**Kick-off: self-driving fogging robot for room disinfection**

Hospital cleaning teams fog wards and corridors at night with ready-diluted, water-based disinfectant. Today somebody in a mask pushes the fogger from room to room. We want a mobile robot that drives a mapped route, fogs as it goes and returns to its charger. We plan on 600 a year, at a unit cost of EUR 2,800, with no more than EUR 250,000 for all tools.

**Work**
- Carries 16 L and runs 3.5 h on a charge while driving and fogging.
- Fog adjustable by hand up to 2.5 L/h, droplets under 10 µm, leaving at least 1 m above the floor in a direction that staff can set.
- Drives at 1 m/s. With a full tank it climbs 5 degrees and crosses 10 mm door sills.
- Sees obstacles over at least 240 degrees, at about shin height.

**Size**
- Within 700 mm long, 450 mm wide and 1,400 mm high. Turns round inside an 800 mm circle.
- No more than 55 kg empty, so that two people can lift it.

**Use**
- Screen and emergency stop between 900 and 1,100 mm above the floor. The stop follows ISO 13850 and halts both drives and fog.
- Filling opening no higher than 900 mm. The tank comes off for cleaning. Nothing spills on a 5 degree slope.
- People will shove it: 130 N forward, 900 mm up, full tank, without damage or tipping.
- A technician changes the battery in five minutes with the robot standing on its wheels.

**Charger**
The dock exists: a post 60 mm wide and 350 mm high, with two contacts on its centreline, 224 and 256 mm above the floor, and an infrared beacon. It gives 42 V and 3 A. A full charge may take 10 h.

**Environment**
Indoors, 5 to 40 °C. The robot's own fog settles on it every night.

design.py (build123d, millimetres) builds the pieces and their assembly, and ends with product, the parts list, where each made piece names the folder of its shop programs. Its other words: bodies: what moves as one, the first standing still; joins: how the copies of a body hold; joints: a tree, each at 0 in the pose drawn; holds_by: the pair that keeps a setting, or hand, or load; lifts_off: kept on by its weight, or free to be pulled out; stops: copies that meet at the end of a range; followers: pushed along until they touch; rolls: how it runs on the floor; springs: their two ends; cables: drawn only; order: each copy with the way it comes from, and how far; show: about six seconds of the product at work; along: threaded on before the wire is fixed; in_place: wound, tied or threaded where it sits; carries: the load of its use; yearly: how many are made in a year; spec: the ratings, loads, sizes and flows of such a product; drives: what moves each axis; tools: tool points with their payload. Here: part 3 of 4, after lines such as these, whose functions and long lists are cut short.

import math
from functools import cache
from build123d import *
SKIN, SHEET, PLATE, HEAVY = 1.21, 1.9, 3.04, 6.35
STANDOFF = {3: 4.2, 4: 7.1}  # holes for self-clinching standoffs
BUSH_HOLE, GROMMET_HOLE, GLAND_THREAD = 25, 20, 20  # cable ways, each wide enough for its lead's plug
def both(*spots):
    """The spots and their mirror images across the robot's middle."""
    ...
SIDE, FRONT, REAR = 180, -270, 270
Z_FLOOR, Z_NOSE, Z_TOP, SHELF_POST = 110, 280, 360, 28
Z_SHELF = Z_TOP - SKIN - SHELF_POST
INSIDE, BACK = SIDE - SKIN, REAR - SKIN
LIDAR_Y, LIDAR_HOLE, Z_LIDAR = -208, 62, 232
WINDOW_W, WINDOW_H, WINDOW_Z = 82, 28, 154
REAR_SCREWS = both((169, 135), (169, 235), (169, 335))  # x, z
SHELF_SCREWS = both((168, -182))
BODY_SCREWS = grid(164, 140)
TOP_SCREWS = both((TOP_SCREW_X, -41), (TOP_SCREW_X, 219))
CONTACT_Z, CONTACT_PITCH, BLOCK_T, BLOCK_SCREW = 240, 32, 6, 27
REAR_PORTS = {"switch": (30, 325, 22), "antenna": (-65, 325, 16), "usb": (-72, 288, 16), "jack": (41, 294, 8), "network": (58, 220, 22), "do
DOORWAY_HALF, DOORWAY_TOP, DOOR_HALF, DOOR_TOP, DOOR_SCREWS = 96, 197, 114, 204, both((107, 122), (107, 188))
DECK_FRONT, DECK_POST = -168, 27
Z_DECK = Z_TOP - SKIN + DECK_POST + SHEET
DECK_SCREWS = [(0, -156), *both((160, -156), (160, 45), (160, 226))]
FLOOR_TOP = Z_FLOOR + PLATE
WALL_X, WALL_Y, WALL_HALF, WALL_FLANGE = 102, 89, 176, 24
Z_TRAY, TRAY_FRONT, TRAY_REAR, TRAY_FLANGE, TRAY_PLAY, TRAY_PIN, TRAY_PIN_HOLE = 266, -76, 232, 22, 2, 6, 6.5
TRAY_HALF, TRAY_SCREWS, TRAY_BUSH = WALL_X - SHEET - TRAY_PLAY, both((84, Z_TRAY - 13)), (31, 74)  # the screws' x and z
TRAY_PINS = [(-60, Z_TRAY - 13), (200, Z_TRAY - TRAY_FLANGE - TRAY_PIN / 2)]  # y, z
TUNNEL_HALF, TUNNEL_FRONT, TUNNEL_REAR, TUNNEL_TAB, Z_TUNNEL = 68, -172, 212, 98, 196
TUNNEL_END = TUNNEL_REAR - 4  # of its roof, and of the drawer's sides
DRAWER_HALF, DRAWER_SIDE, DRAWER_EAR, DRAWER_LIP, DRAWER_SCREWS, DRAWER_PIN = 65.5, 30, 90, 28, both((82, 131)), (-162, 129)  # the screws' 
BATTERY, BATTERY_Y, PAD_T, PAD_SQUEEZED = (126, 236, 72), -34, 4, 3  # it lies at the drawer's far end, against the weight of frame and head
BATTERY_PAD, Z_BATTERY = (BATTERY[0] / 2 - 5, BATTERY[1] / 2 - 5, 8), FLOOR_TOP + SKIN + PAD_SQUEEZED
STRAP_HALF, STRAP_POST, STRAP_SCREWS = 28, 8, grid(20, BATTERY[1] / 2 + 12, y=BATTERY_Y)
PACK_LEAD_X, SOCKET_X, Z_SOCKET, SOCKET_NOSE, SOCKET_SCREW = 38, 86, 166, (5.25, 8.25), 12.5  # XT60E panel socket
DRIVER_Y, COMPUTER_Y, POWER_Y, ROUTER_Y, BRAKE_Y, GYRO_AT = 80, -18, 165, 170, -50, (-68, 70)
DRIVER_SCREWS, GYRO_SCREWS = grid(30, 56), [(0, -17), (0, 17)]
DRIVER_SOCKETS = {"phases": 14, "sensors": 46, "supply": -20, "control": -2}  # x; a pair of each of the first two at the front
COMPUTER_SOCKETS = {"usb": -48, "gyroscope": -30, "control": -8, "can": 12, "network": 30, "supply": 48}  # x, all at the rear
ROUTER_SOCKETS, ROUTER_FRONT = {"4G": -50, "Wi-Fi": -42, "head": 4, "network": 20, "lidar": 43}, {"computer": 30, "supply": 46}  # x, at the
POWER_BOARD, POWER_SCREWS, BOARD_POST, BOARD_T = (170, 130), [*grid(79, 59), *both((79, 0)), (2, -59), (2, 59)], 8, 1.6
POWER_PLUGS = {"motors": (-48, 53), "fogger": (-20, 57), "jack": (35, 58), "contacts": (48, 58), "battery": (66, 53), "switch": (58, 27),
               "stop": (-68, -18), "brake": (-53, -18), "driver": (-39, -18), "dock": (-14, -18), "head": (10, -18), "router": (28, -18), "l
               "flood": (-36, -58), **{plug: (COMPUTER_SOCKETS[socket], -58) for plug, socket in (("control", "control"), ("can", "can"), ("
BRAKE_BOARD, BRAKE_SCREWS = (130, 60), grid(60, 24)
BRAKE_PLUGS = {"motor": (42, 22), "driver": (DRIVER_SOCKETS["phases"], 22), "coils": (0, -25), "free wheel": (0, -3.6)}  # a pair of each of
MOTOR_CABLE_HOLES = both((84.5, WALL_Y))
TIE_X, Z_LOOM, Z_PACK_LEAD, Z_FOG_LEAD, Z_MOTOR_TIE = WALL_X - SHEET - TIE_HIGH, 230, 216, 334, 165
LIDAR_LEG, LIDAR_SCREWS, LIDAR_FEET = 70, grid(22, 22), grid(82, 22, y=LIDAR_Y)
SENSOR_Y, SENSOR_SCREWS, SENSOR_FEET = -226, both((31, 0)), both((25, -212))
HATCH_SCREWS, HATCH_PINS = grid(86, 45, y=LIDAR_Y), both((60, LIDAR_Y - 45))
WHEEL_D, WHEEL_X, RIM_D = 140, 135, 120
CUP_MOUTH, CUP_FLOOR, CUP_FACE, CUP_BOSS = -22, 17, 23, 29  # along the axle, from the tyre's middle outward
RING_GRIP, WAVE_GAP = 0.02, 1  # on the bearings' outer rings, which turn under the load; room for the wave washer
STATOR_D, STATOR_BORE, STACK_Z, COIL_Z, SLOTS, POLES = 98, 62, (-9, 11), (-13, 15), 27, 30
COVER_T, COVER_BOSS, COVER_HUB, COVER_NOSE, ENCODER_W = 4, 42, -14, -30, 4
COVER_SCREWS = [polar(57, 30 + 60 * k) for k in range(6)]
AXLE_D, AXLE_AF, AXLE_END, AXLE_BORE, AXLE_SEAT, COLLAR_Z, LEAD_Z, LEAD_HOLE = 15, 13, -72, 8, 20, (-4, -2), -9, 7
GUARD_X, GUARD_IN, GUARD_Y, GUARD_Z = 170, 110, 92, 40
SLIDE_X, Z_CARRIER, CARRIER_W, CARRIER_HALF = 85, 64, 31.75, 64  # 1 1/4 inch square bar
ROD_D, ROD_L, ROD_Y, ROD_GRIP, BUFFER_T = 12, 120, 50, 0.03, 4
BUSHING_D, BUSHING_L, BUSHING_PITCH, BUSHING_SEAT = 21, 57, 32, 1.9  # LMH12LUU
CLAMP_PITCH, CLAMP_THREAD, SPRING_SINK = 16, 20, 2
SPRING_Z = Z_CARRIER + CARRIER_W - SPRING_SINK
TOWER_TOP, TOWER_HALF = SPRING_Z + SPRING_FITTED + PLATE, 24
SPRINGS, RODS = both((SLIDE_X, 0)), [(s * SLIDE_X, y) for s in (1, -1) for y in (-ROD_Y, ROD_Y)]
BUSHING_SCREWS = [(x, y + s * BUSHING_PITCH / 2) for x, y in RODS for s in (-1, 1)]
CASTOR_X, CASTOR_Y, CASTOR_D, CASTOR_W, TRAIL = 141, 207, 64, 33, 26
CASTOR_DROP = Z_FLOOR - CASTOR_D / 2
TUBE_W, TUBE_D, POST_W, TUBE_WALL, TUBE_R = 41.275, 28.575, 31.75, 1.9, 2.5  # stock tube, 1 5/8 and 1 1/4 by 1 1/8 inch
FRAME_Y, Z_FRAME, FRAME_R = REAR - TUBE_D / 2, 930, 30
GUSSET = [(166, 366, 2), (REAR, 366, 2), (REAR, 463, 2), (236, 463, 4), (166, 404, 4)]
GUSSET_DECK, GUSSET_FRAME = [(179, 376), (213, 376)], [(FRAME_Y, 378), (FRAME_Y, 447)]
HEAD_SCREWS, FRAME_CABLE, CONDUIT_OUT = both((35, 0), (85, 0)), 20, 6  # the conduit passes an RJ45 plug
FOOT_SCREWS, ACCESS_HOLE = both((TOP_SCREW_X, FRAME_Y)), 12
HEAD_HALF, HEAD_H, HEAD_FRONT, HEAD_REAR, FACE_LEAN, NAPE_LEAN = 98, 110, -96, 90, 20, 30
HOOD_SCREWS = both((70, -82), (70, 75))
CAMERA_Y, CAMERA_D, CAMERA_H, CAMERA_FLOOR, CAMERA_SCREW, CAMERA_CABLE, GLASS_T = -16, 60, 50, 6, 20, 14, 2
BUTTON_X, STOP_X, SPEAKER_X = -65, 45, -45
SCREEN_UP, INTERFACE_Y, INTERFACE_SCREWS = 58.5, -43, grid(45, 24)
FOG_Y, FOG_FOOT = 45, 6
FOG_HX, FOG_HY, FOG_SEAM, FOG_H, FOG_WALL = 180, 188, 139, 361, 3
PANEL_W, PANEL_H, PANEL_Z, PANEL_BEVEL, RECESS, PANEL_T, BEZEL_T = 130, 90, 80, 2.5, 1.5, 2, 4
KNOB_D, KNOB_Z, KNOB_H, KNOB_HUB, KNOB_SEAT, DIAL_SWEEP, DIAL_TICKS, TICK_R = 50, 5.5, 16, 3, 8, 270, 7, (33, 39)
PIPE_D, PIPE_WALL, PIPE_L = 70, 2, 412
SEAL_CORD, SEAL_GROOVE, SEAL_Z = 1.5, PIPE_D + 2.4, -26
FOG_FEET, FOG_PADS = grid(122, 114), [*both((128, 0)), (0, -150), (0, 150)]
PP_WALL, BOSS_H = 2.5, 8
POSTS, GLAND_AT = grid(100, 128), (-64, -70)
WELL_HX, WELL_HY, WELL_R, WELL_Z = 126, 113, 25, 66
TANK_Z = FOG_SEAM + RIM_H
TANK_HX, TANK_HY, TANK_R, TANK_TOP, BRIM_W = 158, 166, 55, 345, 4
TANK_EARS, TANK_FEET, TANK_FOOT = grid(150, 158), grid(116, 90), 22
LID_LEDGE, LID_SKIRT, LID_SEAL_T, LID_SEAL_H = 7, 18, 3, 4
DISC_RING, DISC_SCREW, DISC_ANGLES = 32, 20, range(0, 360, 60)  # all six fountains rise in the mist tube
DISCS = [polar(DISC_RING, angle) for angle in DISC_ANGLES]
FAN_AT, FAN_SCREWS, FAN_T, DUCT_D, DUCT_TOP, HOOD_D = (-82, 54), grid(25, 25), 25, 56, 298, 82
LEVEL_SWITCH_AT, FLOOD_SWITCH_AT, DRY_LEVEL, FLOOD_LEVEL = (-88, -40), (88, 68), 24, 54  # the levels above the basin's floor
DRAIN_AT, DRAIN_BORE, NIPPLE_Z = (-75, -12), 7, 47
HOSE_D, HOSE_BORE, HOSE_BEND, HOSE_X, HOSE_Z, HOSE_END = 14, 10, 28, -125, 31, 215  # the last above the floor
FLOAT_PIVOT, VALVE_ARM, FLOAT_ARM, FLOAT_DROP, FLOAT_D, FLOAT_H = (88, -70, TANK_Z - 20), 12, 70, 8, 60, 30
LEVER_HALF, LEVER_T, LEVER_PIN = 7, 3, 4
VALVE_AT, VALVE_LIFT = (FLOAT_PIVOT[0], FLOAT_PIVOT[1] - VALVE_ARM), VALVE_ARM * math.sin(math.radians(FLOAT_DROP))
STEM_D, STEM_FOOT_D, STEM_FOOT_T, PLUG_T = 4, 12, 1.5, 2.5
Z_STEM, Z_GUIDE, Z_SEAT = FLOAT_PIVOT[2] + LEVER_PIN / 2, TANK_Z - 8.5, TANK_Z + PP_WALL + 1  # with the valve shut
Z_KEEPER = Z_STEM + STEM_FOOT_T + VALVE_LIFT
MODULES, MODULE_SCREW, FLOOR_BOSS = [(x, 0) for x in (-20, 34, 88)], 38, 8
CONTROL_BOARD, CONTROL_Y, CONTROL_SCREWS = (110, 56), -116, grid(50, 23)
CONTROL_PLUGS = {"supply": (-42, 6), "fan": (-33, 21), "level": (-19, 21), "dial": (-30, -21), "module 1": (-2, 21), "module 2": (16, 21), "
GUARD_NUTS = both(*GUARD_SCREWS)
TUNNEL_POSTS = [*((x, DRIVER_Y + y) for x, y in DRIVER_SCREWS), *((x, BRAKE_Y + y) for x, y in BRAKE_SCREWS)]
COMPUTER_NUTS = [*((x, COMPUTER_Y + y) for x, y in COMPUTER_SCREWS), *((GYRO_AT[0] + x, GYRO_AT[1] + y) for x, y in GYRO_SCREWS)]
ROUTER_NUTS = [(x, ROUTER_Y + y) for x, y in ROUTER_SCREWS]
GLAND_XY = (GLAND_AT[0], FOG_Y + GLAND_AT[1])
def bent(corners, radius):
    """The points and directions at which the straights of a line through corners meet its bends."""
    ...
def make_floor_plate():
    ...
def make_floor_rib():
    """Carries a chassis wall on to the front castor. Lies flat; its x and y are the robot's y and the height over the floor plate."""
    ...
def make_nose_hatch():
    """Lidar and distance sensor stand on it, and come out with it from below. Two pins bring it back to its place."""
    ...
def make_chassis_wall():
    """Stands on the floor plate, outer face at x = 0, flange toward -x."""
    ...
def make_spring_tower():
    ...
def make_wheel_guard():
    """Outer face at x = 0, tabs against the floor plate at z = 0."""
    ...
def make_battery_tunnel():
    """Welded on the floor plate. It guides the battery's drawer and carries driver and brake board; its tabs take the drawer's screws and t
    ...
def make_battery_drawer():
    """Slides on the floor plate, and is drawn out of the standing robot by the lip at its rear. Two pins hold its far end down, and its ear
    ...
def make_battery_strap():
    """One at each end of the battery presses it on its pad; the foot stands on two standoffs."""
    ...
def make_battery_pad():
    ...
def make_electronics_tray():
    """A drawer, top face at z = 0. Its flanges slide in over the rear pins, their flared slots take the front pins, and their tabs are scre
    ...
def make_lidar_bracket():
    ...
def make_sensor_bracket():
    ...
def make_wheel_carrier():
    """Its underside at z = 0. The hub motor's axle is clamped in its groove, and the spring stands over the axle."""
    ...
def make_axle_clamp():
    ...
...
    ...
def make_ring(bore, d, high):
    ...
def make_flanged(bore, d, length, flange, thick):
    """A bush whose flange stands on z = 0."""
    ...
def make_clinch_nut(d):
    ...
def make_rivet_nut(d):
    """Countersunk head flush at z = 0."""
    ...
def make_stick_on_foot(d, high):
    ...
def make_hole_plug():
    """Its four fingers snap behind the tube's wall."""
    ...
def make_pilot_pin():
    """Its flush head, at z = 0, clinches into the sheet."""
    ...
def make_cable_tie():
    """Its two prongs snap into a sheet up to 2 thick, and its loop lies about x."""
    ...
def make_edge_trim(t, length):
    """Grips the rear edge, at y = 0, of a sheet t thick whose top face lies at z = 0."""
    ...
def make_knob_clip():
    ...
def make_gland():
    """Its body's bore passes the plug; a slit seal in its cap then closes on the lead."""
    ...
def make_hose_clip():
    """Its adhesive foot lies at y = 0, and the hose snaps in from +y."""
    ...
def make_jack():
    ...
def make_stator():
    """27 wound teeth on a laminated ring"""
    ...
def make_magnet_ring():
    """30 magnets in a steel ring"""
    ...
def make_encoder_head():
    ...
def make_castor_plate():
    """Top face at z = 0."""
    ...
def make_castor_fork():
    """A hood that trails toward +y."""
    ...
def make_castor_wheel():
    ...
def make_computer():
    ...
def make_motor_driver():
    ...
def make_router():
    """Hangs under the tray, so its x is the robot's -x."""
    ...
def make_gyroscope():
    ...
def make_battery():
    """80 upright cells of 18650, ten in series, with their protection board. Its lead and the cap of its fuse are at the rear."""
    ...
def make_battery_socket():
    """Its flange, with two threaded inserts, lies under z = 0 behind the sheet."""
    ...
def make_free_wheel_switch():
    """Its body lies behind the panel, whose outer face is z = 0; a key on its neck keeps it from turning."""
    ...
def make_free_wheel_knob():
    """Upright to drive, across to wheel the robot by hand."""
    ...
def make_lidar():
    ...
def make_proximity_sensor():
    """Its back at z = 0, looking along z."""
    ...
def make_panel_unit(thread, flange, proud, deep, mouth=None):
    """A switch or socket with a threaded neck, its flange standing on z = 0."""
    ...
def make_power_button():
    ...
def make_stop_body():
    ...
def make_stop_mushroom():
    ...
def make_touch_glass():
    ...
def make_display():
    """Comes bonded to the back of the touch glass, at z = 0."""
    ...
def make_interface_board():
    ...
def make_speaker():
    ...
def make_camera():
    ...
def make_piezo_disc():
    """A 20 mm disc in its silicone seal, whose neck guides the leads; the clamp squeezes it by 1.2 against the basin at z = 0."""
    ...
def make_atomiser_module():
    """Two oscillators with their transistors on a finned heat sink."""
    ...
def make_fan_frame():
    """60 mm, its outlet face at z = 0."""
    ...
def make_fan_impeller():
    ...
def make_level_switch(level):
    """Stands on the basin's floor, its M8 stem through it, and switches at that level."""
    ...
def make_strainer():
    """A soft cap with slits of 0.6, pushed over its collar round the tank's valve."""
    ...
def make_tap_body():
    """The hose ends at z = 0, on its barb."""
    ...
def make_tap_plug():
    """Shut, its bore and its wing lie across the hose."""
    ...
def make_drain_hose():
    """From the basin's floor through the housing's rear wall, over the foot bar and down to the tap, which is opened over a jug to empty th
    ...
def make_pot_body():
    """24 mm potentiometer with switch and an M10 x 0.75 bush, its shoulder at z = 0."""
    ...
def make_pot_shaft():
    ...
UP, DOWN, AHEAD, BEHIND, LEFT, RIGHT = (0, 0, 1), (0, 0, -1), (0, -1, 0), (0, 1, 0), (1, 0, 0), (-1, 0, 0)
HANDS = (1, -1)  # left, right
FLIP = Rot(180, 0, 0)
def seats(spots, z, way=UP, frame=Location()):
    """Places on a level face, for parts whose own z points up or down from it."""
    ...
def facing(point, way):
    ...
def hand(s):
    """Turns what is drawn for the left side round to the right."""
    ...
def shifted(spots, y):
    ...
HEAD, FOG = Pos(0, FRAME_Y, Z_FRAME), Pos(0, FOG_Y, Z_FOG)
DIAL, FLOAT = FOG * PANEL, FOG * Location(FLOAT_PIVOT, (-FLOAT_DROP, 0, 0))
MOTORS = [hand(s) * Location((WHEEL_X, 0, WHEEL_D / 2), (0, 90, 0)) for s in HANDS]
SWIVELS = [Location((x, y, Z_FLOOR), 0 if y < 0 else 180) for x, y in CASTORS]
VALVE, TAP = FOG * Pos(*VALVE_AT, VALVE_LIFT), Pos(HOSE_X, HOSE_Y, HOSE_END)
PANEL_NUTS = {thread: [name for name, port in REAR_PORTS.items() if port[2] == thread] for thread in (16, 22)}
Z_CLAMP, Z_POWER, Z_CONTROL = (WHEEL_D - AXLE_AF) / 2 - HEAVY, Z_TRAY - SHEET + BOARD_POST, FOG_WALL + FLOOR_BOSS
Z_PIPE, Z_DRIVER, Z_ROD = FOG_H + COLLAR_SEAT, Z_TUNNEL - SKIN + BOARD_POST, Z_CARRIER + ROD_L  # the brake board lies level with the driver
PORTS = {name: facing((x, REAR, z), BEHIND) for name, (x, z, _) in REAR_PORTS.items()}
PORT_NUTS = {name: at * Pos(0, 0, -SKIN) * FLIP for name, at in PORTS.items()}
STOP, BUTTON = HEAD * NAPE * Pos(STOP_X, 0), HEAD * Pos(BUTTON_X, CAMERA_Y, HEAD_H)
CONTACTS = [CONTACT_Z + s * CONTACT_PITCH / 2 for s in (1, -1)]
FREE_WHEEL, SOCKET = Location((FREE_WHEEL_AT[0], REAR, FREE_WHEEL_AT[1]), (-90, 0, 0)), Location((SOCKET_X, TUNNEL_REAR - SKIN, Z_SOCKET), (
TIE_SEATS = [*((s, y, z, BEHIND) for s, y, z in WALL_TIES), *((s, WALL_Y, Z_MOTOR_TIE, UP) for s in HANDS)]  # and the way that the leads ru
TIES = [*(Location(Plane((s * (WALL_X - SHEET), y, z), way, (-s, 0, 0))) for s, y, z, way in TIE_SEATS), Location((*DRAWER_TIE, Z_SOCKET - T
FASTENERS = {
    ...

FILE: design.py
    "Guard nut": ("CLINCH M5", seats(GUARD_NUTS, FLOOR_TOP)),
    "Guard screw": ("ISO7380 M5x10", seats(GUARD_NUTS, Z_FLOOR - SHEET, DOWN)),
    "Cover screw": ("ISO4762 M3x10", [at for motor in MOTORS for at in seats(COVER_SCREWS, CUP_MOUTH - COVER_T, DOWN, motor)]),
    "Clamp screw": ("ISO4762 M6x20", seats([(s * SLIDE_X, y) for s in HANDS for y in (-CLAMP_PITCH, CLAMP_PITCH)], Z_CLAMP, DOWN)),
    "Bushing nut": ("CLINCH M4", seats(BUSHING_SCREWS, Z_FLOOR, DOWN)),
    "Bushing screw": ("ISO4762 M4x8", seats(BUSHING_SCREWS, FLOOR_TOP + BUSHING_SEAT)),
    "Guide bolt": ("ISO4017 M10x45", seats(SPRINGS, TOWER_TOP)),
    "Guide nut": ("ISO4032 M10", seats(SPRINGS, TOWER_TOP - PLATE, DOWN)),
    "Rebound screw": ("ISO7380 M6x12", seats(RODS, Z_ROD + 1.6)),
    "Strap standoff": (f"STANDOFF M4x{STRAP_POST}", seats(STRAP_SCREWS, FLOOR_TOP)),
    "Strap screw": ("ISO7380 M4x8", seats(STRAP_SCREWS, FLOOR_TOP + STRAP_POST + SHEET)),
    "Drawer nut": ("CLINCH M4", [facing((x, TUNNEL_REAR - SKIN, z), AHEAD) for x, z in DRAWER_SCREWS]),
    "Drawer screw": ("ISO7380 M4x8", [facing((x, TUNNEL_REAR + SKIN, z), BEHIND) for x, z in DRAWER_SCREWS]),
    "Socket screw": ("ISO7380 M3x6", seats([(0, s * SOCKET_SCREW) for s in (1, -1)], SKIN, UP, SOCKET)),
    "Tunnel standoff": (f"STANDOFF M3x{BOARD_POST}", seats(TUNNEL_POSTS, Z_TUNNEL - SKIN)),
    "Driver screw": ("ISO7380 M3x6", seats(shifted(DRIVER_SCREWS, DRIVER_Y), Z_DRIVER + 2)),
    "Brake board screw": ("ISO7380 M3x6", seats(shifted(BRAKE_SCREWS, BRAKE_Y), Z_DRIVER + BOARD_T)),
    "Hatch nut": ("CLINCH M4", seats(HATCH_SCREWS, FLOOR_TOP)),
    "Hatch screw": ("ISO7380 M4x10", seats(HATCH_SCREWS, Z_FLOOR - PLATE, DOWN)),
    "Foot nut": ("CLINCH M4", seats(SENSOR_FEET + LIDAR_FEET, Z_FLOOR - PLATE, DOWN)),
    "Bracket screw": ("ISO7380 M4x8", seats(SENSOR_FEET + LIDAR_FEET, Z_FLOOR + SHEET)),
    "Lidar screw": ("ISO7380 M3x8", seats(shifted(LIDAR_SCREWS, LIDAR_Y), Z_LIDAR - SHEET, DOWN)),
    "Sensor nut": ("CLINCH M3", [facing((x, SENSOR_Y + SHEET, WINDOW_Z), BEHIND) for x, _ in SENSOR_SCREWS]),
    "Sensor screw": ("ISO7380 M3x6", [facing((x, SENSOR_Y - 2, WINDOW_Z), AHEAD) for x, _ in SENSOR_SCREWS]),
    "Tray nut": ("CLINCH M4", [facing((x, BACK - SHEET, z), AHEAD) for x, z in TRAY_SCREWS]),
    "Tray screw": ("ISO7380 M4x8", [facing((x, REAR, z), BEHIND) for x, z in TRAY_SCREWS]),
    "Computer nut": ("CLINCH M3", seats(COMPUTER_NUTS, Z_TRAY - SHEET, DOWN)),
    "Computer screw": ("ISO7380 M3x6", seats(COMPUTER_NUTS, Z_TRAY + 2)),
    "Router nut": ("CLINCH M3", seats(ROUTER_NUTS, Z_TRAY)),
    "Router screw": ("ISO7380 M3x6", seats(ROUTER_NUTS, Z_TRAY - SHEET - 2, DOWN)),
    "Tray standoff": ("STANDOFF M3x8", seats(shifted(POWER_SCREWS, POWER_Y), Z_TRAY - SHEET)),
    "Power board screw": ("ISO7380 M3x6", seats(shifted(POWER_SCREWS, POWER_Y), Z_POWER + BOARD_T)),
    "Wall nut": ("CLINCH M4", seats(TOP_SCREWS, Z_TOP - SKIN - SHEET, DOWN)),
    "Top screw": ("ISO7380 M4x8", seats(TOP_SCREWS, Z_TOP)),
    "Frame nut": ("CLINCH M6", seats(FOOT_SCREWS, Z_TOP - SKIN - SHEET, DOWN)),
    "Frame screw": ("ISO4762 M6x12", seats(FOOT_SCREWS, Z_TOP + TUBE_WALL)),
    "Bracket nut": ("CLINCH M5", seats(BODY_SCREWS, FLOOR_TOP + SHEET)),
    "Body screw": ("ISO7380 M5x10", seats(BODY_SCREWS, Z_FLOOR, DOWN)),
    "Shelf standoff": (f"STANDOFF M3x{SHELF_POST}", seats(SHELF_SCREWS, Z_SHELF)),
    "Shelf screw": ("ISO7380 M3x8", seats(SHELF_SCREWS, Z_TOP)),
    "Rear nut": ("CLINCH M4", [facing((x, BACK - SKIN, z), AHEAD) for x, z in REAR_SCREWS]),
    "Rear screw": ("ISO7380 M4x8", [facing((x, REAR, z), BEHIND) for x, z in REAR_SCREWS]),
    "Door nut": ("CLINCH M4", [facing((x, BACK, z), AHEAD) for x, z in DOOR_SCREWS]),
    "Door screw": ("ISO7380 M4x8", [facing((x, REAR + SKIN, z), BEHIND) for x, z in DOOR_SCREWS]),
    "Block nut": ("CLINCH M4", [facing((s * BLOCK_SCREW, BACK, CONTACT_Z), AHEAD) for s in HANDS]),
    "Block screw": ("ISO7380 M4x12", [facing((s * BLOCK_SCREW, REAR + BLOCK_T, CONTACT_Z), BEHIND) for s in HANDS]),
    "Contact nut": ("ISO4032 M5", [facing((0, REAR, z), AHEAD) for z in CONTACTS]),
    "Deck standoff": (f"STANDOFF M4x{DECK_POST}", seats(DECK_SCREWS, Z_TOP - SKIN)),
    "Deck screw": ("ISO7380 M4x8", seats(DECK_SCREWS, Z_DECK)),
    "Deck nut": ("CLINCH M4", seats(shifted(FOG_FEET, FOG_Y), Z_DECK - SHEET, DOWN)),
    "Flange nut": ("CLINCH M5", [facing((s * (SIDE - SHEET), y, z), (-s, 0, 0)) for s in HANDS for y, z in GUSSET_DECK]),
    "Side plate screw": ("ISO7380 M5x10", [facing((s * (SIDE + SHEET), y, z), (s, 0, 0)) for s in HANDS for y, z in GUSSET_DECK + GUSSET_FRAME]),
    "Head screw": ("ISO7380 M4x12", seats(HEAD_SCREWS, SKIN + PLATE, UP, HEAD)),
    "Head standoff": ("STANDOFF M3x8", seats(shifted(INTERFACE_SCREWS, INTERFACE_Y), 0, UP, HEAD)),
    "Interface screw": ("ISO7380 M3x6", seats(shifted(INTERFACE_SCREWS, INTERFACE_Y), BOARD_POST + BOARD_T, UP, HEAD)),
    "Hood nut": ("CLINCH M3", seats(HOOD_SCREWS, 2 * SKIN, UP, HEAD)),
    "Hood screw": ("ISO7380 M3x6", seats(HOOD_SCREWS, 0, DOWN, HEAD)),
    "Cylinder screw": ("ISO7380 M3x6", seats(both((CAMERA_SCREW, CAMERA_Y)), HEAD_H - SKIN, DOWN, HEAD)),
    "Camera screw": ("ISO4762 M3x6", seats([(0, CAMERA_Y + s * CAMERA_SCREW) for s in (1, -1)], HEAD_H + CAMERA_FLOOR + 2, UP, HEAD)),
    "Fogger screw": ("ISO7380 M4x16", seats(FOG_FEET, FOG_WALL, UP, FOG)),
    "Board screw": ("TAPPING 2.9x9.5", seats(FLOOR_BOSSES, Z_CONTROL + BOARD_T, UP, FOG)),
    "Disc screw": ("TAPPING 2.9x9.5", seats(DISC_SCREWS, WELL_Z - BOSS_H - SHEET, DOWN, FOG)),
    "Fan screw": ("TAPPING 3.5x32", seats(FAN_BOSSES, WELL_Z - BOSS_H - FAN_T, DOWN, FOG)),
    "Basin screw": ("TAPPING 3.5x13", seats(POSTS, FOG_SEAM, UP, FOG)),
    "Float screw": ("TAPPING 3.5x38", seats([(0, FLOAT_ARM)], -LEVER_T / 2 - FLOAT_H, DOWN, FLOAT)),
    "Tank screw": ("TAPPING 3.5x13", seats(TANK_EARS, TANK_TOP - PP_WALL, DOWN, FOG)),
}


@cache
def make_fastener(standard):
    kind, size = standard.split()
    d, *length = [float(n) for n in size.lstrip("M").split("x")]
    return {"ISO7380": lambda: make_button_screw(d, *length), "ISO4762": lambda: make_cap_screw(d, *length), "TAPPING": lambda: make_tapping_screw(d, *length),
            "ISO4017": lambda: make_guide_bolt(d, *length), "ISO4032": lambda: make_nut(d, *{5: (8, 4.7), 10: (16, 8.4)}[d]),
            "CLINCH": lambda: make_clinch_nut(d), "STANDOFF": lambda: make_ring(d, STANDOFF[d], *length)}[kind]()


def fasteners(name):
    standard, places = FASTENERS[name]
    return each(places, make_fastener(standard))


def each(places, piece):
    return [at * piece for at in places]


def on_motors(piece, z=0):
    return each([motor * Pos(0, 0, z) for motor in MOTORS], piece)


if __name__ == "__main__":
    assembly = Compound(children=[
        Pos(0, 0, Z_FLOOR) * make_floor_plate(),  # Floor plate-1
        *each([Pos(s * WALL_X, WALL_Y, FLOOR_TOP) * hand(s) for s in HANDS], make_chassis_wall()),  # Chassis wall
        *each([Pos(x, 0, FLOOR_TOP) * Location(Plane.YZ) for x in (WALL_X - SHEET, -WALL_X)], make_floor_rib()),  # Floor rib
        *each(seats(SPRINGS, FLOOR_TOP), make_spring_tower()),  # Spring tower
        *each([hand(s) * Pos(GUARD_X, 0, Z_FLOOR) for s in HANDS], make_wheel_guard()),  # Wheel guard
        *each(SWIVELS, make_castor_plate()),  # Castor plate
        *each(SWIVELS, make_castor_fork()),  # Castor fork
        *each([at * Location((0, TRAIL, -CASTOR_DROP), (0, 90, 0)) for at in SWIVELS], make_castor_wheel()),  # Castor wheel
        *each(seats(SPRINGS, Z_CARRIER), make_wheel_carrier()),  # Wheel carrier
        *each(seats(RODS, Z_CARRIER), make_slide_rod()),  # Slide rod
        *each(seats(RODS, FLOOR_TOP), make_linear_bushing()),  # Linear bushing
        *each(seats(SPRINGS, Z_CLAMP), make_axle_clamp()),  # Axle clamp
        *each(seats(SPRINGS, SPRING_Z), make_suspension_spring()),  # Suspension spring
        *each(seats(RODS, Z_ROD, DOWN), make_ring(ROD_D - 0.2, 20, BUFFER_T)),  # Rebound pad
        *each(seats(RODS, Z_ROD), make_ring(6.4, 18, 1.6)),  # Rebound washer
        *each(seats(RODS, Z_CARRIER + CARRIER_W), make_ring(ROD_D - 0.2, 20, BUFFER_T)),  # Bump stop
        *on_motors(make_motor_axle()),  # Motor axle
        *each([motor * facing((0, AXLE_BORE / 2, LEAD_Z), BEHIND) for motor in MOTORS], make_ring(6, LEAD_HOLE + 0.2, 6.5)),  # Lead sleeve
        *on_motors(make_stator_carrier()),  # Stator carrier
        *on_motors(make_stator()),  # Stator
        *each([motor * Location((0, 0, COIL_Z[0]), (0, 180, 0)) for motor in MOTORS], make_hall_board()),  # Hall board
        *on_motors(make_encoder_head()),  # Encoder head
        *on_motors(make_ring(COVER_BOSS + 0.05, 50, ENCODER_W), COVER_HUB - ENCODER_W),  # Encoder ring
        *on_motors(make_magnet_ring()),  # Magnet ring
        *on_motors(make_rotor_cup()),  # Rotor cup
        *on_motors(make_motor_cover()),  # Motor cover
        *on_motors(make_tyre()),  # Tyre
        *on_motors(make_ring(12.3, 17, WAVE_GAP), CUP_FLOOR - WAVE_GAP),  # Wave washer
        *on_motors(make_ring(12, 17.1, 8), CUP_FLOOR),  # Cup bearing inner ring
        *on_motors(make_ring(17.7, 28, 8), CUP_FLOOR),  # Cup bearing outer ring
        *on_motors(make_ring(15, 20.4, 9), COVER_HUB - 9),  # Cover bearing inner ring
        *on_motors(make_ring(21, 32, 9), COVER_HUB - 9),  # Cover bearing outer ring
        *on_motors(make_ring(AXLE_D, 24, 5), COVER_NOSE),  # Axle seal
        Pos(0, 0, FLOOR_TOP) * make_battery_tunnel(),  # Battery tunnel-1
        *each([facing((s * TUNNEL_HALF, *DRAWER_PIN), (-s, 0, 0)) for s in HANDS], make_pilot_pin()),  # Drawer pin
        *each([Pos(0, y, Z_TUNNEL) * hand(s) for y, s in ((TUNNEL_END, 1), (TUNNEL_FRONT, -1))], make_edge_trim(SKIN, 2 * TUNNEL_HALF - 10)),  # Tunnel edge trim
        SOCKET * make_battery_socket(),  # Battery socket-1
        Pos(0, 0, FLOOR_TOP) * make_battery_drawer(),  # Battery drawer-1
        Pos(0, BATTERY_Y, FLOOR_TOP + SKIN) * make_battery_pad(),  # Battery pad-1
        Pos(0, BATTERY_Y, Z_BATTERY) * make_battery(),  # Battery-1
        *each([Pos(0, BATTERY_Y, FLOOR_TOP + STRAP_POST) * hand(-s) for s in HANDS], make_battery_strap()),  # Battery strap
        *each(TIES, make_cable_tie()),  # Cable tie
        Pos(0, DRIVER_Y, Z_DRIVER) * make_motor_driver(),  # Motor driver-1
        Pos(0, BRAKE_Y, Z_DRIVER) * make_brake_board(),  # Brake board-1
        Pos(*GYRO_AT, Z_TRAY) * make_gyroscope(),  # Gyroscope-1
        *each(seats(MOTOR_CABLE_HOLES, FLOOR_TOP) + seats([TRAY_BUSH], Z_TRAY), make_flanged(BUSH_HOLE - 5, BUSH_HOLE, 5, BUSH_HOLE + 4, 2)),  # Cable bush
        Pos(*GLAND_XY, Z_TOP) * make_flanged(6.2, GROMMET_HOLE + 0.2, 4, GROMMET_HOLE + 6, 3),  # Top grommet-1
        *each([facing((s * WALL_X, y, z), (-s, 0, 0)) for s in HANDS for y, z in TRAY_PINS], make_pilot_pin()),  # Tray pin
        Pos(0, 0, Z_TRAY) * make_electronics_tray(),  # Electronics tray-1
        Pos(0, TRAY_REAR, Z_TRAY) * make_edge_trim(SHEET, 2 * TRAY_HALF - 12),  # Tray edge trim-1
        Pos(0, COMPUTER_Y, Z_TRAY) * make_computer(),  # Computer-1
        Location((0, ROUTER_Y, Z_TRAY - SHEET), (0, 180, 0)) * make_router(),  # Router-1
        Pos(0, POWER_Y, Z_POWER) * make_power_board(),  # Power board-1
        Pos(0, 0, Z_FLOOR - PLATE) * make_nose_hatch(),  # Nose hatch-1
        *each(seats(HATCH_PINS, Z_FLOOR - PLATE), make_pilot_pin()),  # Hatch pin
        Pos(0, LIDAR_Y, Z_FLOOR) * make_lidar_bracket(),  # Lidar bracket-1
        Pos(0, LIDAR_Y, Z_LIDAR) * make_lidar(),  # Lidar-1
        Pos(0, SENSOR_Y, Z_FLOOR) * make_sensor_bracket(),  # Sensor bracket-1
        Location((0, SENSOR_Y, WINDOW_Z), (90, 0, 0)) * make_proximity_sensor(),  # Proximity sensor-1
        Pos(0, 0, Z_FLOOR) * make_body_shell(),  # Body shell-1
        Pos(0, 0, Z_NOSE - SKIN) * make_nose_top(),  # Nose top-1
        Pos(0, 0, Z_NOSE - SKIN) * make_slot_wall(),  # Slot wall-1
        Pos(0, 0, Z_SHELF) * make_shelf_soffit(),  # Shelf soffit-1
        Pos(0, 0, Z_TOP) * make_body_top(),  # Body top-1
        *each([Pos(math.copysign(INSIDE, x), y, FLOOR_TOP) * hand(math.copysign(1, x)) for x, y in BODY_SCREWS], make_body_bracket()),  # Body bracket
        Location((0, FRONT + SKIN + GLASS_T, WINDOW_Z), (90, 0, 0)) * make_nose_window(),  # Nose window-1
        Location((0, REAR, 0), (90, 0, 0)) * make_rear_panel(),  # Rear panel-1
        Location((0, REAR + SKIN, 0), (90, 0, 0)) * make_battery_door(),  # Battery door-1
        Location((0, REAR + BLOCK_T, CONTACT_Z), (90, 0, 0)) * make_contact_block(),  # Contact block-1
        *each([facing((0, REAR + BLOCK_T, z), BEHIND) for z in CONTACTS], make_charging_contact()),  # Charging contact
        PORTS["switch"] * make_panel_unit(22, 27, 5, 32),  # Main switch-1
        PORTS["network"] * make_panel_unit(22, 27, 3, 30, (14, 12)),  # Network socket-1
        PORTS["usb"] * make_panel_unit(16, 20, 3, 24, (3, 8)),  # USB socket-1
        PORTS["jack"] * make_jack(),  # Charging jack-1
        PORTS["antenna"] * make_panel_unit(16, 44, 14, 14),  # Antenna-1
        PORTS["dock"] * make_panel_unit(16, 20, 3, 24),  # Dock receiver-1
        FREE_WHEEL * make_free_wheel_switch(),  # Free-wheel switch-1
        FREE_WHEEL * make_free_wheel_knob(),  # Free-wheel knob-1
        *each([*(PORT_NUTS[name] for name in PANEL_NUTS[22]), STOP * Pos(0, 0, -SKIN) * FLIP, FREE_WHEEL], make_nut(22, 27, 4)),  # Panel nut M22
        *each([*(PORT_NUTS[name] for name in PANEL_NUTS[16]), BUTTON * Pos(0, 0, -SKIN) * FLIP], make_nut(16, 19, 3)),  # Panel nut M16
        Pos(HOSE_X, REAR, HOSE_END + 35) * make_hose_clip(),  # Hose clip-1
        PORT_NUTS["jack"] * make_nut(8, 13, 4),  # Jack nut-1
        Pos(0, 0, Z_DECK) * make_deck(),  # Deck-1
        Pos(*GLAND_XY, Z_DECK) * make_gland(),  # Gland-1
        Pos(*GLAND_XY, Z_DECK - SHEET) * FLIP * make_nut(GLAND_THREAD, 26, 6),  # Gland nut-1
        *each([Pos(s * (SIDE - TUBE_W / 2), FRAME_Y, Z_TOP) * hand(s) for s in HANDS], make_frame_upright()),  # Frame upright
        Pos(0, FRAME_Y, Z_TOP + TUBE_W / 2) * make_foot_bar(),  # Foot bar-1
        *each(seats(FOOT_SCREWS, Z_TOP + TUBE_W), make_hole_plug()),  # Hole plug
        Pos(0, FRAME_Y, Z_TOP + TUBE_W) * make_centre_post(),  # Centre post-1
        Pos(0, FRAME_Y, Z_FRAME - TUBE_W / 2) * make_crossbar(),  # Crossbar-1
        *each([Pos(s * SIDE, FRAME_Y, Z_FRAME) * hand(s) for s in HANDS], make_corner_cap()),  # Corner cap
        *each([Pos(x, *GUSSET[1][:2]) * Location(Plane.YZ) for x in (SIDE, -SIDE - SHEET)], make_side_plate()),  # Side plate
        *each([facing((s * SIDE, y, z), (s, 0, 0)) for s in HANDS for y, z in GUSSET_FRAME], make_rivet_nut(5)),  # Upright nut
        *each(seats(HEAD_SCREWS, 0, UP, HEAD), make_rivet_nut(4)),  # Crossbar nut
        HEAD * make_head_base(),  # Head base-1
        *each([HEAD * Pos(0, 0, SKIN) * hand(s) for s in HANDS], make_head_clamp()),  # Head clamp
        HEAD * Pos(0, 0, SKIN) * make_flanged(FRAME_CABLE - 3, FRAME_CABLE + 0.06, Z_FRAME - Z_TOP + CONDUIT_OUT, FRAME_CABLE + 5, 2),  # Conduit-1
        HEAD * make_head_hood(),  # Head hood-1
        HEAD * FACE * make_touch_glass(),  # Touch glass-1
        HEAD * FACE * make_display(),  # Display-1
        HEAD * Pos(0, INTERFACE_Y, BOARD_POST) * make_interface_board(),  # Interface board-1
        HEAD * NAPE * Pos(SPEAKER_X, 0, -SKIN) * make_speaker(),  # Speaker-1
        BUTTON * make_power_button(),  # Power button-1
        STOP * make_stop_body(),  # Stop switch-1
        STOP * make_stop_mushroom(),  # Stop button-1
        HEAD * Pos(0, CAMERA_Y, HEAD_H) * make_camera_housing(),  # Camera housing-1
        HEAD * Pos(0, CAMERA_Y, HEAD_H - SKIN) * FLIP * make_flanged(10, CAMERA_CABLE, 6, 18, 2),  # Head grommet-1
        HEAD * Pos(0, CAMERA_Y, HEAD_H + CAMERA_FLOOR) * make_camera(),  # Camera-1
        HEAD * Pos(0, CAMERA_Y, HEAD_H + CAMERA_H - GLASS_T) * make_camera_window(),  # Camera window-1
        FOG * make_fogger_housing(),  # Fogger housing-1
        *each(seats(FOG_FEET, -FOG_FOOT, UP, FOG), make_ring(4.5, 24, FOG_FOOT)),  # Fogger foot
        *each(seats(FOG_PADS, 0, UP, FOG), make_stick_on_foot(20, FOG_FOOT)),  # Fogger pad
        DIAL * Pos(0, 0, -RECESS) * make_dial_panel(),  # Dial panel-1
        DIAL * Pos(0, 0, PANEL_T - RECESS) * make_dial_bezel(),  # Dial bezel-1
        DIAL * Pos(0, 0, -FOG_WALL) * make_pot_body(),  # Potentiometer-1
        DIAL * Pos(0, 0, -FOG_WALL) * make_pot_shaft(),  # Potentiometer shaft-1
        DIAL * Pos(0, 0, PANEL_T - RECESS) * make_nut(10, 16, 5),  # Dial nut-1

        DIAL * Pos(0, 0, KNOB_Z) * make_knob(),  # Knob-1
        DIAL * Pos(0, 0, KNOB_Z + KNOB_HUB) * make_knob_clip(),  # Knob clip-1
        FOG * Pos(0, CONTROL_Y, Z_CONTROL) * make_fogger_board(),  # Fogger board-1
        *each(seats(MODULES, Z_CONTROL, UP, FOG), make_atomiser_module()),  # Atomiser driver
        FOG * make_basin(),  # Basin-1
        *each(seats(DISCS, WELL_Z, UP, FOG), make_piezo_disc()),  # Piezo disc
        *each([FOG * Location((*at, WELL_Z - BOSS_H - SHEET), angle + 90) for at, angle in zip(DISCS, DISC_ANGLES)], make_disc_clamp()),  # Disc clamp
        FOG * Pos(*FAN_AT, WELL_Z - BOSS_H) * make_fan_frame(),  # Fan frame-1
        FOG * Pos(*FAN_AT, WELL_Z - BOSS_H) * make_fan_impeller(),  # Fan impeller-1
        FOG * Pos(*LEVEL_SWITCH_AT, WELL_Z + PP_WALL) * make_level_switch(DRY_LEVEL),  # Level switch-1
        FOG * Pos(*FLOOD_SWITCH_AT, WELL_Z + PP_WALL) * make_level_switch(FLOOD_LEVEL),  # Flood switch-1
        *each(seats([LEVEL_SWITCH_AT, FLOOD_SWITCH_AT], WELL_Z, DOWN, FOG), make_nut(8, 13, 4)),  # Level switch nut
        FOG * make_drain_hose(),  # Drain hose-1
        *each([FOG * Pos(*DRAIN_AT, NIPPLE_Z + 6), TAP * Pos(0, 0, 4)], make_ring(HOSE_D - 0.2, HOSE_D + 1.2, 6)),  # Hose clamp
        TAP * make_tap_body(),  # Drain tap-1
        TAP * make_tap_plug(),  # Drain tap plug-1
        FOG * Pos(0, 0, FOG_SEAM) * make_basin_gasket(),  # Basin gasket-1
        FLOAT * make_float_lever(),  # Float lever-1
        FLOAT * Pos(0, FLOAT_ARM, -LEVER_T / 2 - FLOAT_H) * make_ring(3.8, FLOAT_D, FLOAT_H),  # Float-1
        FOG * make_tank(),  # Tank-1
        VALVE * Pos(0, 0, Z_STEM) * make_valve_stem(),  # Valve stem-1
        VALVE * Pos(0, 0, Z_SEAT) * make_ring(STEM_D - 1.2, 13, PLUG_T),  # Valve plug-1
        FOG * Pos(*VALVE_AT, Z_KEEPER) * make_valve_spring(),  # Valve spring-1
        FOG * Pos(*VALVE_AT, TANK_Z + PP_WALL) * make_strainer(),  # Strainer-1
        FOG * Pos(0, 0, TANK_TOP) * make_brim_gasket(),  # Brim gasket-1
        FOG * make_tank_shell(),  # Tank shell-1
        FOG * GAUGE * Pos(0, 0, -RECESS) * make_level_window(),  # Level window-1
        FOG * Pos(0, 0, FOG_H) * make_lid(),  # Lid-1
        FOG * Pos(0, 0, FOG_H - LID_SKIRT + 2) * make_lid_seal(),  # Lid seal-1
        FOG * Pos(0, 0, FOG_H) * make_collar(),  # Collar-1
        FOG * Pos(0, 0, Z_PIPE) * make_mist_pipe(),  # Mist pipe-1
        FOG * Pos(0, 0, Z_PIPE + PIPE_L) * make_elbow(),  # Elbow-1
        FOG * Pos(0, 0, Z_PIPE + PIPE_L + SEAL_Z) * make_elbow_seal(),  # Elbow seal-1
        *fasteners("Castor nut"),  # Castor nut
        *fasteners("Castor screw"),  # Castor screw
        *fasteners("Guard nut"),  # Guard nut
        *fasteners("Guard screw"),  # Guard screw
        *fasteners("Cover screw"),  # Cover screw
        *fasteners("Clamp screw"),  # Clamp screw
        *fasteners("Bushing nut"),  # Bushing nut
        *fasteners("Bushing screw"),  # Bushing screw
        *fasteners("Guide bolt"),  # Guide bolt
        *fasteners("Guide nut"),  # Guide nut
        *fasteners("Rebound screw"),  # Rebound screw
        *fasteners("Strap standoff"),  # Strap standoff
        *fasteners("Strap screw"),  # Strap screw
        *fasteners("Drawer nut"),  # Drawer nut
        *fasteners("Drawer screw"),  # Drawer screw
        *fasteners("Socket screw"),  # Socket screw
        *fasteners("Tunnel standoff"),  # Tunnel standoff
        *fasteners("Driver screw"),  # Driver screw
        *fasteners("Brake board screw"),  # Brake board screw
        *fasteners("Hatch nut"),  # Hatch nut
        *fasteners("Hatch screw"),  # Hatch screw
        *fasteners("Foot nut"),  # Foot nut
        *fasteners("Bracket screw"),  # Bracket screw
        *fasteners("Lidar screw"),  # Lidar screw
        *fasteners("Sensor nut"),  # Sensor nut
        *fasteners("Sensor screw"),  # Sensor screw
        *fasteners("Tray nut"),  # Tray nut
        *fasteners("Tray screw"),  # Tray screw
        *fasteners("Computer nut"),  # Computer nut
        *fasteners("Computer screw"),  # Computer screw
        *fasteners("Router nut"),  # Router nut
        *fasteners("Router screw"),  # Router screw
        *fasteners("Tray standoff"),  # Tray standoff
        *fasteners("Power board screw"),  # Power board screw
        *fasteners("Wall nut"),  # Wall nut
        *fasteners("Top screw"),  # Top screw
        *fasteners("Frame nut"),  # Frame nut
        *fasteners("Frame screw"),  # Frame screw
        *fasteners("Bracket nut"),  # Bracket nut
        *fasteners("Body screw"),  # Body screw
        *fasteners("Shelf standoff"),  # Shelf standoff
        *fasteners("Shelf screw"),  # Shelf screw
        *fasteners("Rear nut"),  # Rear nut
        *fasteners("Rear screw"),  # Rear screw
        *fasteners("Door nut"),  # Door nut
        *fasteners("Door screw"),  # Door screw
        *fasteners("Block nut"),  # Block nut
        *fasteners("Block screw"),  # Block screw
        *fasteners("Contact nut"),  # Contact nut
        *fasteners("Deck standoff"),  # Deck standoff
        *fasteners("Deck screw"),  # Deck screw
        *fasteners("Deck nut"),  # Deck nut
        *fasteners("Flange nut"),  # Flange nut
        *fasteners("Side plate screw"),  # Side plate screw
        *fasteners("Head screw"),  # Head screw
        *fasteners("Head standoff"),  # Head standoff
        *fasteners("Interface screw"),  # Interface screw
        *fasteners("Hood nut"),  # Hood nut
        *fasteners("Hood screw"),  # Hood screw
        *fasteners("Cylinder screw"),  # Cylinder screw
        *fasteners("Camera screw"),  # Camera screw
        *fasteners("Fogger screw"),  # Fogger screw
        *fasteners("Board screw"),  # Board screw
        *fasteners("Disc screw"),  # Disc screw
        *fasteners("Fan screw"),  # Fan screw
        *fasteners("Basin screw"),  # Basin screw
        *fasteners("Float screw"),  # Float screw
        *fasteners("Tank screw"),  # Tank screw
    ])


# Names of copies, steps of assembly and cable runs

def copies(name, count=None, first=1):
    return [f"{name}-{k}" for k in range(first, first + (count or len(FASTENERS[name][1])))]


def share(name, side):
    """The left (1) or right (2) half of a set of fasteners."""
    half = len(FASTENERS[name][1]) // 2
    return copies(name, half, 1 + (side - 1) * half)


def put(what, way, travel=30):
    names = what if isinstance(what, list) else copies(what) if what in FASTENERS else [what]
    return {"put": names, "from": list(way), "travel": travel}


def group(name, first, *steps):
    return {"group": name, "steps": [{"put": [first]}, *steps]}


def joined(names, host, how):
    return [[name, host, how] for name in (copies(names) if isinstance(names, str) else names)]


def wall_ties(s):
    return [f"Cable tie-{k}" for k, seat in enumerate(TIE_SEATS, 1) if seat[0] == s]


def spot(frame, *point):
    return tuple((frame * Pos(*point)).position)


def normal(frame, sign=1):
    return tuple(Plane(frame).z_dir * sign)


def cable(d, colour, *corners, body="chassis", moving=0):
    """A lead through corners, bent to 3.4 diameters at each. Its first points, as many as moving, ride on body."""
    return {"d": d, "finish": f"{colour} rubber",
            "through": [[body if k < moving else "chassis", [round(v, 2) for v in p], [round(v, 3) for v in way]] for k, (p, way) in enumerate(bent(corners, 3.4 * d))]}


def twin(colour, *corners):
    """A lead and its black return, side by side."""
    return [cable(1.4, tint, *[(x + s, y + s, z) for x, y, z in corners]) for tint, s in ((colour, 0.6), ("black", -0.6))]


def from_power(plug, z, dx=0):
    """Up from a plug of the power board to height z."""
    x, y = POWER_PLUGS[plug]
    return [(x + dx, POWER_Y + y, Z_POWER + BOARD_T + 1), (x + dx, POWER_Y + y, z)]


def from_control(plug, z):
    x, y = CONTROL_PLUGS[plug]
    return [(x, CONTROL_Y + y, Z_CONTROL + BOARD_T + 1), (x, CONTROL_Y + y, z)]


def from_computer(socket, y, *z):
    """Out of a socket of the computer as far as y, and up to z."""
    x, high = COMPUTER_SOCKETS[socket], Z_TRAY + 30
    return [(x, COMPUTER_Y + 59, high), (x, y, high), *((x, y, up) for up in z)]


def in_router(socket, y):
    """From y into a socket of the router, at its rear or its front."""
    x, side = (ROUTER_SOCKETS[socket], 1) if socket in ROUTER_SOCKETS else (ROUTER_FRONT[socket], -1)
    return [(x, y, Z_TRAY - SHEET - 16), (x, ROUTER_Y + 33 * side, Z_TRAY - SHEET - 16)]


def to_router(socket, z):
    """From height z round the tray's rear edge into a socket of the router."""
    return [(ROUTER_SOCKETS[socket], TRAY_REAR + 8, z), *in_router(socket, TRAY_REAR + 8)]


def to_port(name, deep, y):
    """From y straight back into what sits in the rear panel."""
    x, z, _ = REAR_PORTS[name]
    return [(x, y, z), (x, REAR - deep, z)]


def to_driver(socket, y):
    x = DRIVER_SOCKETS[socket]
    return [(x, y, Z_DRIVER + 20), (x, DRIVER_Y + 52, Z_DRIVER + 20)]


def to_brake(plug, z):
    x, y = BRAKE_PLUGS[plug]
    return [(x, BRAKE_Y + y, z), (x, BRAKE_Y + y, Z_DRIVER + BOARD_T + 1)]


def riser(x, y, *levels):
    return [(x, y, z) for z in levels]


def along_wall(s, dx, z, *ys):
    """Through the ties of a chassis wall, dx further out than their middles."""
    return [(s * (TIE_X + dx), y, z) for y in ys]


def nose_loop(d, k, dx, dz):
    """The k-th lead from the nose: its service loop lies on the tunnel's roof, and it runs on through the left wall's ties."""
    z, near, far = Z_TUNNEL + 2 + d / 2, TUNNEL_FRONT + 14 + 5 * k, -96 - 5 * k
    return [(60 - 5 * k, near, z), (-58 + 5 * k, near, z), (-58 + 5 * k, far, z), (50, far, z), *along_wall(1, dx, Z_LOOM + dz, far, 165)]


def inside(frame, *corners):
    return [spot(frame, *c) for c in corners]


def to_interface(x, z):
    """Down into a socket of the interface board."""
    return inside(HEAD, (x, INTERFACE_Y + 22, z), (x, INTERFACE_Y + 22, BOARD_POST + 9))


def drive_bodies(k, name):
    fixed = ["Wheel carrier", "Axle clamp", "Motor axle", "Lead sleeve", "Stator carrier", "Stator", "Hall board", "Encoder head", "Wave washer", "Cup bearing inner ring", "Cover bearing inner ring"]
    on_rods = [copy for piece in ("Slide rod", "Bump stop", "Rebound pad", "Rebound washer", "Rebound screw") for copy in copies(piece, 2, 2 * k - 1)]
    turning = ["Rotor cup", "Motor cover", "Magnet ring", "Tyre", "Encoder ring", "Axle seal", "Cup bearing outer ring", "Cover bearing outer ring"]
    return {f"{name} carrier": [f"{piece}-{k}" for piece in fixed] + on_rods + share("Clamp screw", k),
            f"{name} wheel": [f"{piece}-{k}" for piece in turning] + share("Cover screw", k)}


def drive_joins(k):
    pairs = [("Stator carrier", "Motor axle", "press"), ("Stator", "Stator carrier", "glue"), ("Hall board", "Stator", "glue"), ("Encoder head", "Stator carrier", "glue"),
             ("Cup bearing inner ring", "Motor axle", "press"), ("Cover bearing inner ring", "Motor axle", "press"), ("Cup bearing outer ring", "Rotor cup", "press"),
             ("Cover bearing outer ring", "Motor cover", "press"), ("Axle seal", "Motor cover", "press"), ("Encoder ring", "Motor cover", "glue"),
             ("Lead sleeve", "Motor axle", "press"), ("Magnet ring", "Rotor cup", "glue"), ("Tyre", "Rotor cup", "glue")]
    buffers = [[f"{pad}-{n}", f"Slide rod-{n}", "press"] for pad in ("Bump stop", "Rebound pad") for n in (2 * k - 1, 2 * k)]
    return [[f"{a}-{k}", f"{b}-{k}", how] for a, b, how in pairs] + joined(copies("Slide rod", 2, 2 * k - 1), f"Wheel carrier-{k}", "press") + buffers


def drive_steps(k, s):
    out, inward = (s, 0, 0), (-s, 0, 0)
    return [
        group(f"rotor {k}", f"Rotor cup-{k}", put([f"Cup bearing inner ring-{k}", f"Cup bearing outer ring-{k}"], inward, 50), put(f"Magnet ring-{k}", inward, 40), put(f"Tyre-{k}", inward, 50)),
        group(f"cover {k}", f"Motor cover-{k}", put([f"Cover bearing inner ring-{k}", f"Cover bearing outer ring-{k}"], out, 12), put(f"Axle seal-{k}", inward, 10), put(f"Encoder ring-{k}", out, 10)),
        group(f"hub motor {k}", f"Motor axle-{k}", put(f"Lead sleeve-{k}", (0, s, 0), 10), put(f"Stator carrier-{k}", out, 40), put(f"Stator-{k}", inward, 95),
              put(f"Hall board-{k}", inward, 10), put(f"Encoder head-{k}", inward, 10), put(f"Wave washer-{k}", out, 12), put(f"@rotor {k}", out, 50), put(f"@cover {k}", inward, 62),
              put(share("Cover screw", k), inward, 15)),
        group(f"drive {k}", f"Wheel carrier-{k}", put(copies("Slide rod", 2, 2 * k - 1), UP, 36), put(copies("Bump stop", 2, 2 * k - 1), UP, 92), put(f"@hub motor {k}", DOWN, 140),
              put(f"Axle clamp-{k}", DOWN, 15), put(share("Clamp screw", k), DOWN, 25)),
        put(f"@drive {k}", DOWN, 120)]


def motor_cables(motor, s, name):
    body, z, y = f"{name} carrier", WHEEL_D / 2, MOTOR_CABLE_HOLES[0][1]
    in_axle, z_plug, y_plug = [(0, 1, -24), (0, 1, LEAD_Z)], Z_DRIVER + BOARD_T + 3, BRAKE_Y + BRAKE_PLUGS["motor"][1] + 8
    def sided(*corners):
        return [(s * u, v, w) for u, v, w in corners]
    def out_of_axle(dy, turn, up, high):
        """In a loop under the floor, then up through bush and tie."""
        return [(WHEEL_X - 24, dy, z), (WHEEL_X + AXLE_END, dy, z), (turn, dy, z), (turn, y + up, z), *riser(TIE_X - 0.8 * up, y + up, z, high)]
    sensors, phases, (x, _), z_sensors = DRIVER_SOCKETS["sensors"], DRIVER_SOCKETS["phases"], BRAKE_PLUGS["motor"], Z_DRIVER + 17
    return [cable(4, "black", *sided(*out_of_axle(-1.6, 34, 2, z_plug), (76, 10, z_plug), (x, 10, z_plug), (x, y_plug, z_plug)), body=body, moving=2),
            cable(3, "grey", *sided(*out_of_axle(2.1, 40, -2, z_sensors), (72, 5, z_sensors), (sensors, 5, z_sensors), (sensors, DRIVER_Y - 53, z_sensors)), body=body, moving=2),
            cable(4, "black", *sided((phases, y_plug, z_plug), (phases, DRIVER_Y - 53, z_plug))),
            cable(2, "yellow", *inside(motor, *in_axle, (0, 14, LEAD_Z), (0, 36, -12)), body=body, moving=9),
            cable(1.5, "green", *inside(motor, *in_axle, (2, 14, LEAD_Z), (4, 32, -14)), body=body, moving=9),
            cable(1.5, "white", *inside(motor, *in_axle, (-1, 17, LEAD_Z), (-18, 11, -10), (-18, -10, -10.5), (-3, -18, -10.5), (0, -25.6, -10.5)), body=body, moving=15)]


def fogger_leads():
    """The fogger's supply, and the flood switch's two cores, which share its sheath from the power board up through grommet and gland."""
    lead = cable(6, "black", *from_power("fogger", Z_FOG_LEAD), *along_wall(-1, 0, Z_FOG_LEAD, 185, 10), (*GLAND_XY, Z_FOG_LEAD), *inside(FOG, (*GLAND_AT, 46), *from_control("supply", 46)[::-1]))
    tails = twin("white", *from_power("flood", 302), (-24, 160, 302), *riser(*from_power("fogger", 0)[0][:2], 302, 310))
    loops = twin("white", *inside(FOG, *riser(*GLAND_AT, 10, 22), (-48, -46, 38), (140, -46, 38), (140, FLOOD_SWITCH_AT[1], 38), *riser(*FLOOD_SWITCH_AT, 38, WELL_Z + PP_WALL - 14)))
    return [lead, *(tail | {"through": tail["through"] + lead["through"][1:9] + loop["through"]} for tail, loop in zip(tails, loops))]


def disc_leads():
    """Each lies in a loop toward the rear, so that it is plugged with the basin held 200 above its seat."""
    sockets = [x + dx for x, _ in MODULES for dx in (-14, 14)]
    return [lead for k, ((x, y), socket) in enumerate(zip(sorted(DISCS), sockets))
            for lead in twin("yellow", *inside(FOG, (socket, 30, Z_CONTROL + 9), (socket, 30, 27), (0.7 * socket, 150, 27), (0.7 * socket, 150, 39 + 2 * k), (x, y, 39 + 2 * k), (x, y, WELL_Z - 2.5)))]


def made(folder, material, finish, **more):
    return {"folder": folder, "material": material, "finish": finish, **more}


def bought(name, finish, material, grams, **more):
    return {"bought": name, "finish": finish, "material": material, "grams": grams, **more}


def thread(d, pitch, z0, z1, male=True, at=(0, 0)):
    return {"male": male, "d": d, "pitch": pitch, "from": [*at, z0], "to": [*at, z1]}


SIDES = ((1, 1, "left"), (2, -1, "right"))
CASTOR_NAMES = ["front left", "front right", "rear left", "rear right"]
WHITE, BLACK, GLOSS = "white paint", "black paint", "white plastic"
MOTOR = "frameless outer-rotor motor 108 x 31, 36 V 150 W, 27 slots, 30 poles"
CASTOR = "swivel castor, 64 mm polyurethane wheel, plate 70 x 88, 50 kg"
ENCODER, FAN, POT = "magnetic ring encoder 1024 lines, 5 V", "axial fan 60 x 25 with brushless motor, 12 V 3 W, IP55", "potentiometer 10k with switch, 24 mm, 6 mm flatted shaft"
BUFFER, ELBOW = "rubber buffer washer 12 x 20 x 4", "45 degree push-fit elbow with sealing ring for 70 mm PVC pipe"
DRAIN_TAP, FREE_WHEEL_UNIT = "quarter-turn PP drain tap with a barb for 10 mm hose", "rotary cam switch 22 mm, on-off, five poles, 48 V 16 A"
STOP_UNIT, SCREEN = "emergency stop button 22 mm, latching, 2 NC contacts, 6 A", "7 inch IPS touch screen 1024 x 600, 5 V 2 W"
FACE_OUT, NAPE_OUT, DIAL_OUT = normal(FACE), normal(NAPE), normal(PANEL)
NAPE_IN, DIAL_IN = normal(NAPE, -1), normal(PANEL, -1)
Z_LEADS, LAST_TIE = Z_LIDAR + 18, f"Cable tie-{len(TIES)}"
STAINLESS = [f"{use} screw" for use in ("Shelf", "Rear", "Door", "Tray", "Block", "Deck", "Side plate", "Hood", "Fogger", "Board", "Disc", "Fan", "Basin", "Float", "Tank")]  # in the mist, or in view

product = {
    "name": "Mobile fogging disinfection robot",
    "yearly": 600,
    "pieces": {
        "Floor plate": made("floor_plate", "mild steel S235", BLACK),
        "Chassis wall": made("chassis_wall", "steel DC01", BLACK),
        "Floor rib": made("floor_rib", "steel DC01", BLACK),
        "Nose hatch": made("nose_hatch", "mild steel S235", BLACK),
        "Spring tower": made("spring_tower", "mild steel S235", BLACK),
        "Wheel guard": made("wheel_guard", "steel DC01", BLACK),
        "Wheel carrier": made("wheel_carrier", "aluminium 6061-T6", "black anodised aluminium"),
        "Axle clamp": made("axle_clamp", "structural steel S355", "zinc steel"),
        "Suspension spring": made("suspension_spring", "spring steel", "zinc steel"),
        "Motor axle": made("motor_axle", "steel C45", "blackened steel"),
        "Stator carrier": made("stator_carrier", "aluminium 6061-T6", "aluminium"),
        "Rotor cup": made("rotor_cup", "aluminium 6061-T6", "aluminium"),
        "Motor cover": made("motor_cover", "aluminium 6061-T6", "aluminium"),
        "Tyre": made("tyre", "rubber NR", "black rubber"),
        "Hall board": made("hall_board", "FR4", "green plastic"),
        "Battery tunnel": made("battery_tunnel", "steel DC01", BLACK),
        "Battery drawer": made("battery_drawer", "galvanised steel DX51D", "zinc steel"),
        "Battery pad": made("battery_pad", "foam", "black foam"),
        "Battery strap": made("battery_strap", "galvanised steel DX51D", "zinc steel"),
        "Electronics tray": made("electronics_tray", "galvanised steel DX51D", "zinc steel"),
        "Power board": made("power_board", "FR4", "green plastic"),
        "Brake board": made("brake_board", "FR4", "green plastic"),
        "Lidar bracket": made("lidar_bracket", "steel DC01", BLACK),
        "Sensor bracket": made("sensor_bracket", "steel DC01", BLACK),
        "Body shell": made("body_shell", "steel DC01", WHITE),
        "Nose top": made("nose_top", "steel DC01", WHITE),
        "Slot wall": made("slot_wall", "steel DC01", WHITE),
        "Shelf soffit": made("shelf_soffit", "steel DC01", WHITE),
        "Body top": made("body_top", "steel DC01", WHITE),
        "Body bracket": made("body_bracket", "steel DC01", WHITE),
        "Nose window": made("nose_window", "acrylic", "black plastic"),  # clear to infrared
        "Rear panel": made("rear_panel", "steel DC01", WHITE),
        "Battery door": made("battery_door", "steel DC01", WHITE),
        "Contact block": made("contact_block", "acetal (POM)", "black plastic"),
        "Charging contact": made("charging_contact", "brass C360", "nickel"),
        "Deck": made("deck", "steel DC01", WHITE),
        "Frame upright": made("frame_upright", "mild steel S235", WHITE),
        "Foot bar": made("foot_bar", "mild steel S235", WHITE),
        "Centre post": made("centre_post", "mild steel S235", WHITE),
        "Crossbar": made("crossbar", "mild steel S235", WHITE),
        "Corner cap": made("corner_cap", "mild steel S235", WHITE),
        "Side plate": made("side_plate", "steel DC01", WHITE),
        "Head base": made("head_base", "steel DC01", WHITE),
        "Head clamp": made("head_clamp", "mild steel S235", "zinc steel"),
        "Head hood": made("head_hood", "steel DC01", WHITE),
        "Camera housing": made("camera_housing", "aluminium 6061-T6", WHITE),
        "Camera window": made("camera_window", "acrylic", "clear"),
        "Fogger housing": made("fogger_housing", "ABS", GLOSS),
        "Dial panel": made("dial_panel", "acrylic", "black plastic"),
        "Dial bezel": made("dial_bezel", "acrylic", "black plastic"),
        "Knob": made("knob", "ABS", GLOSS),
        "Fogger board": made("fogger_board", "FR4", "green plastic"),
        "Basin": made("basin", "PP", "light grey plastic"),
        "Disc clamp": made("disc_clamp", "stainless steel 304", "stainless steel"),
        "Basin gasket": made("basin_gasket", "foam", "black foam"),
        "Tank": made("tank", "PP", "clear"),
        "Brim gasket": made("brim_gasket", "foam", "black foam"),
        "Valve stem": made("valve_stem", "stainless steel 316", "stainless steel"),
        "Valve spring": made("valve_spring", "stainless steel 304", "stainless steel"),
        "Float lever": made("float_lever", "PP", GLOSS),
        "Tank shell": made("tank_shell", "ABS", GLOSS),
        "Level window": made("level_window", "acrylic", "#1c1c1e plastic"),
        "Lid": made("lid", "ABS", "#38383c plastic"),
        "Collar": made("collar", "ABS", GLOSS),
        "Mist pipe": made("mist_pipe", "PVC", GLOSS),
        "Elbow": bought(ELBOW, GLOSS, "PVC", 75),
        "Elbow seal": bought(ELBOW, "black rubber", "rubber FKM", 0.7),
        "Knob clip": bought("spring clip for a 9.7 mm knob hub", "stainless steel", "stainless spring steel 301", 0.5, flexible=True),
        **{f"{use} pin": bought("self-clinching pilot pin 6 x 12, knurled shank", "zinc steel", "steel", 2.6) for use in ("Tray", "Drawer", "Hatch")},
        "Cable tie": bought("releasable push-mount cable tie 4.8 wide, for a 6.5 mm hole", "black plastic", "PA6", 0.8),
        "Tray edge trim": bought("rubber edge trim for 2 mm sheet, cut to length", "black rubber", "rubber EPDM", 4),
        "Tunnel edge trim": bought("rubber edge trim for 1.2 mm sheet, cut to length", "black rubber", "rubber EPDM", 3),
        "Upright nut": bought("countersunk blind rivet nut M5, knurled", "stainless steel", "stainless steel 304", 1.5, threads=[thread(5, 0.8, -3, -9, False)]),
        "Crossbar nut": bought("countersunk blind rivet nut M4, knurled", "stainless steel", "stainless steel 304", 1, threads=[thread(4, 0.7, -3, -9, False)]),
        "Wave washer": bought("bearing preload wave washer 12.3 x 17, 1.7 free, 40 N", "blackened steel", "spring steel", 0.3),
        "Castor plate": bought(CASTOR, "blackened steel", "steel", 130),
        "Castor fork": bought(CASTOR, "black plastic", "PA6-GF30", 130),
        "Castor wheel": bought(CASTOR, "#2a2a2c rubber", "TPU", 95),
        "Slide rod": bought("hardened and ground linear shaft 12 h6 x 120, one end tapped M6", "chrome", "hardened shaft steel", 103, threads=[thread(6, 1, ROD_L, ROD_L - 15, False)]),
        "Linear bushing": bought("sealed linear ball bushing LMH12LUU, long, with flange", "nickel", "steel", 100),
        "Rebound pad": bought(BUFFER, "black rubber", "rubber NR", 1),
        "Bump stop": bought(BUFFER, "black rubber", "rubber NR", 1),
        "Rebound washer": bought("ISO 7093 large washer M6", "zinc steel", "steel", 2.8),
        "Stator": bought(MOTOR, "copper", "steel", 700),
        "Magnet ring": bought(MOTOR, "steel", "steel", 300),
        "Encoder head": bought(ENCODER, "black plastic", "plastic", 3),
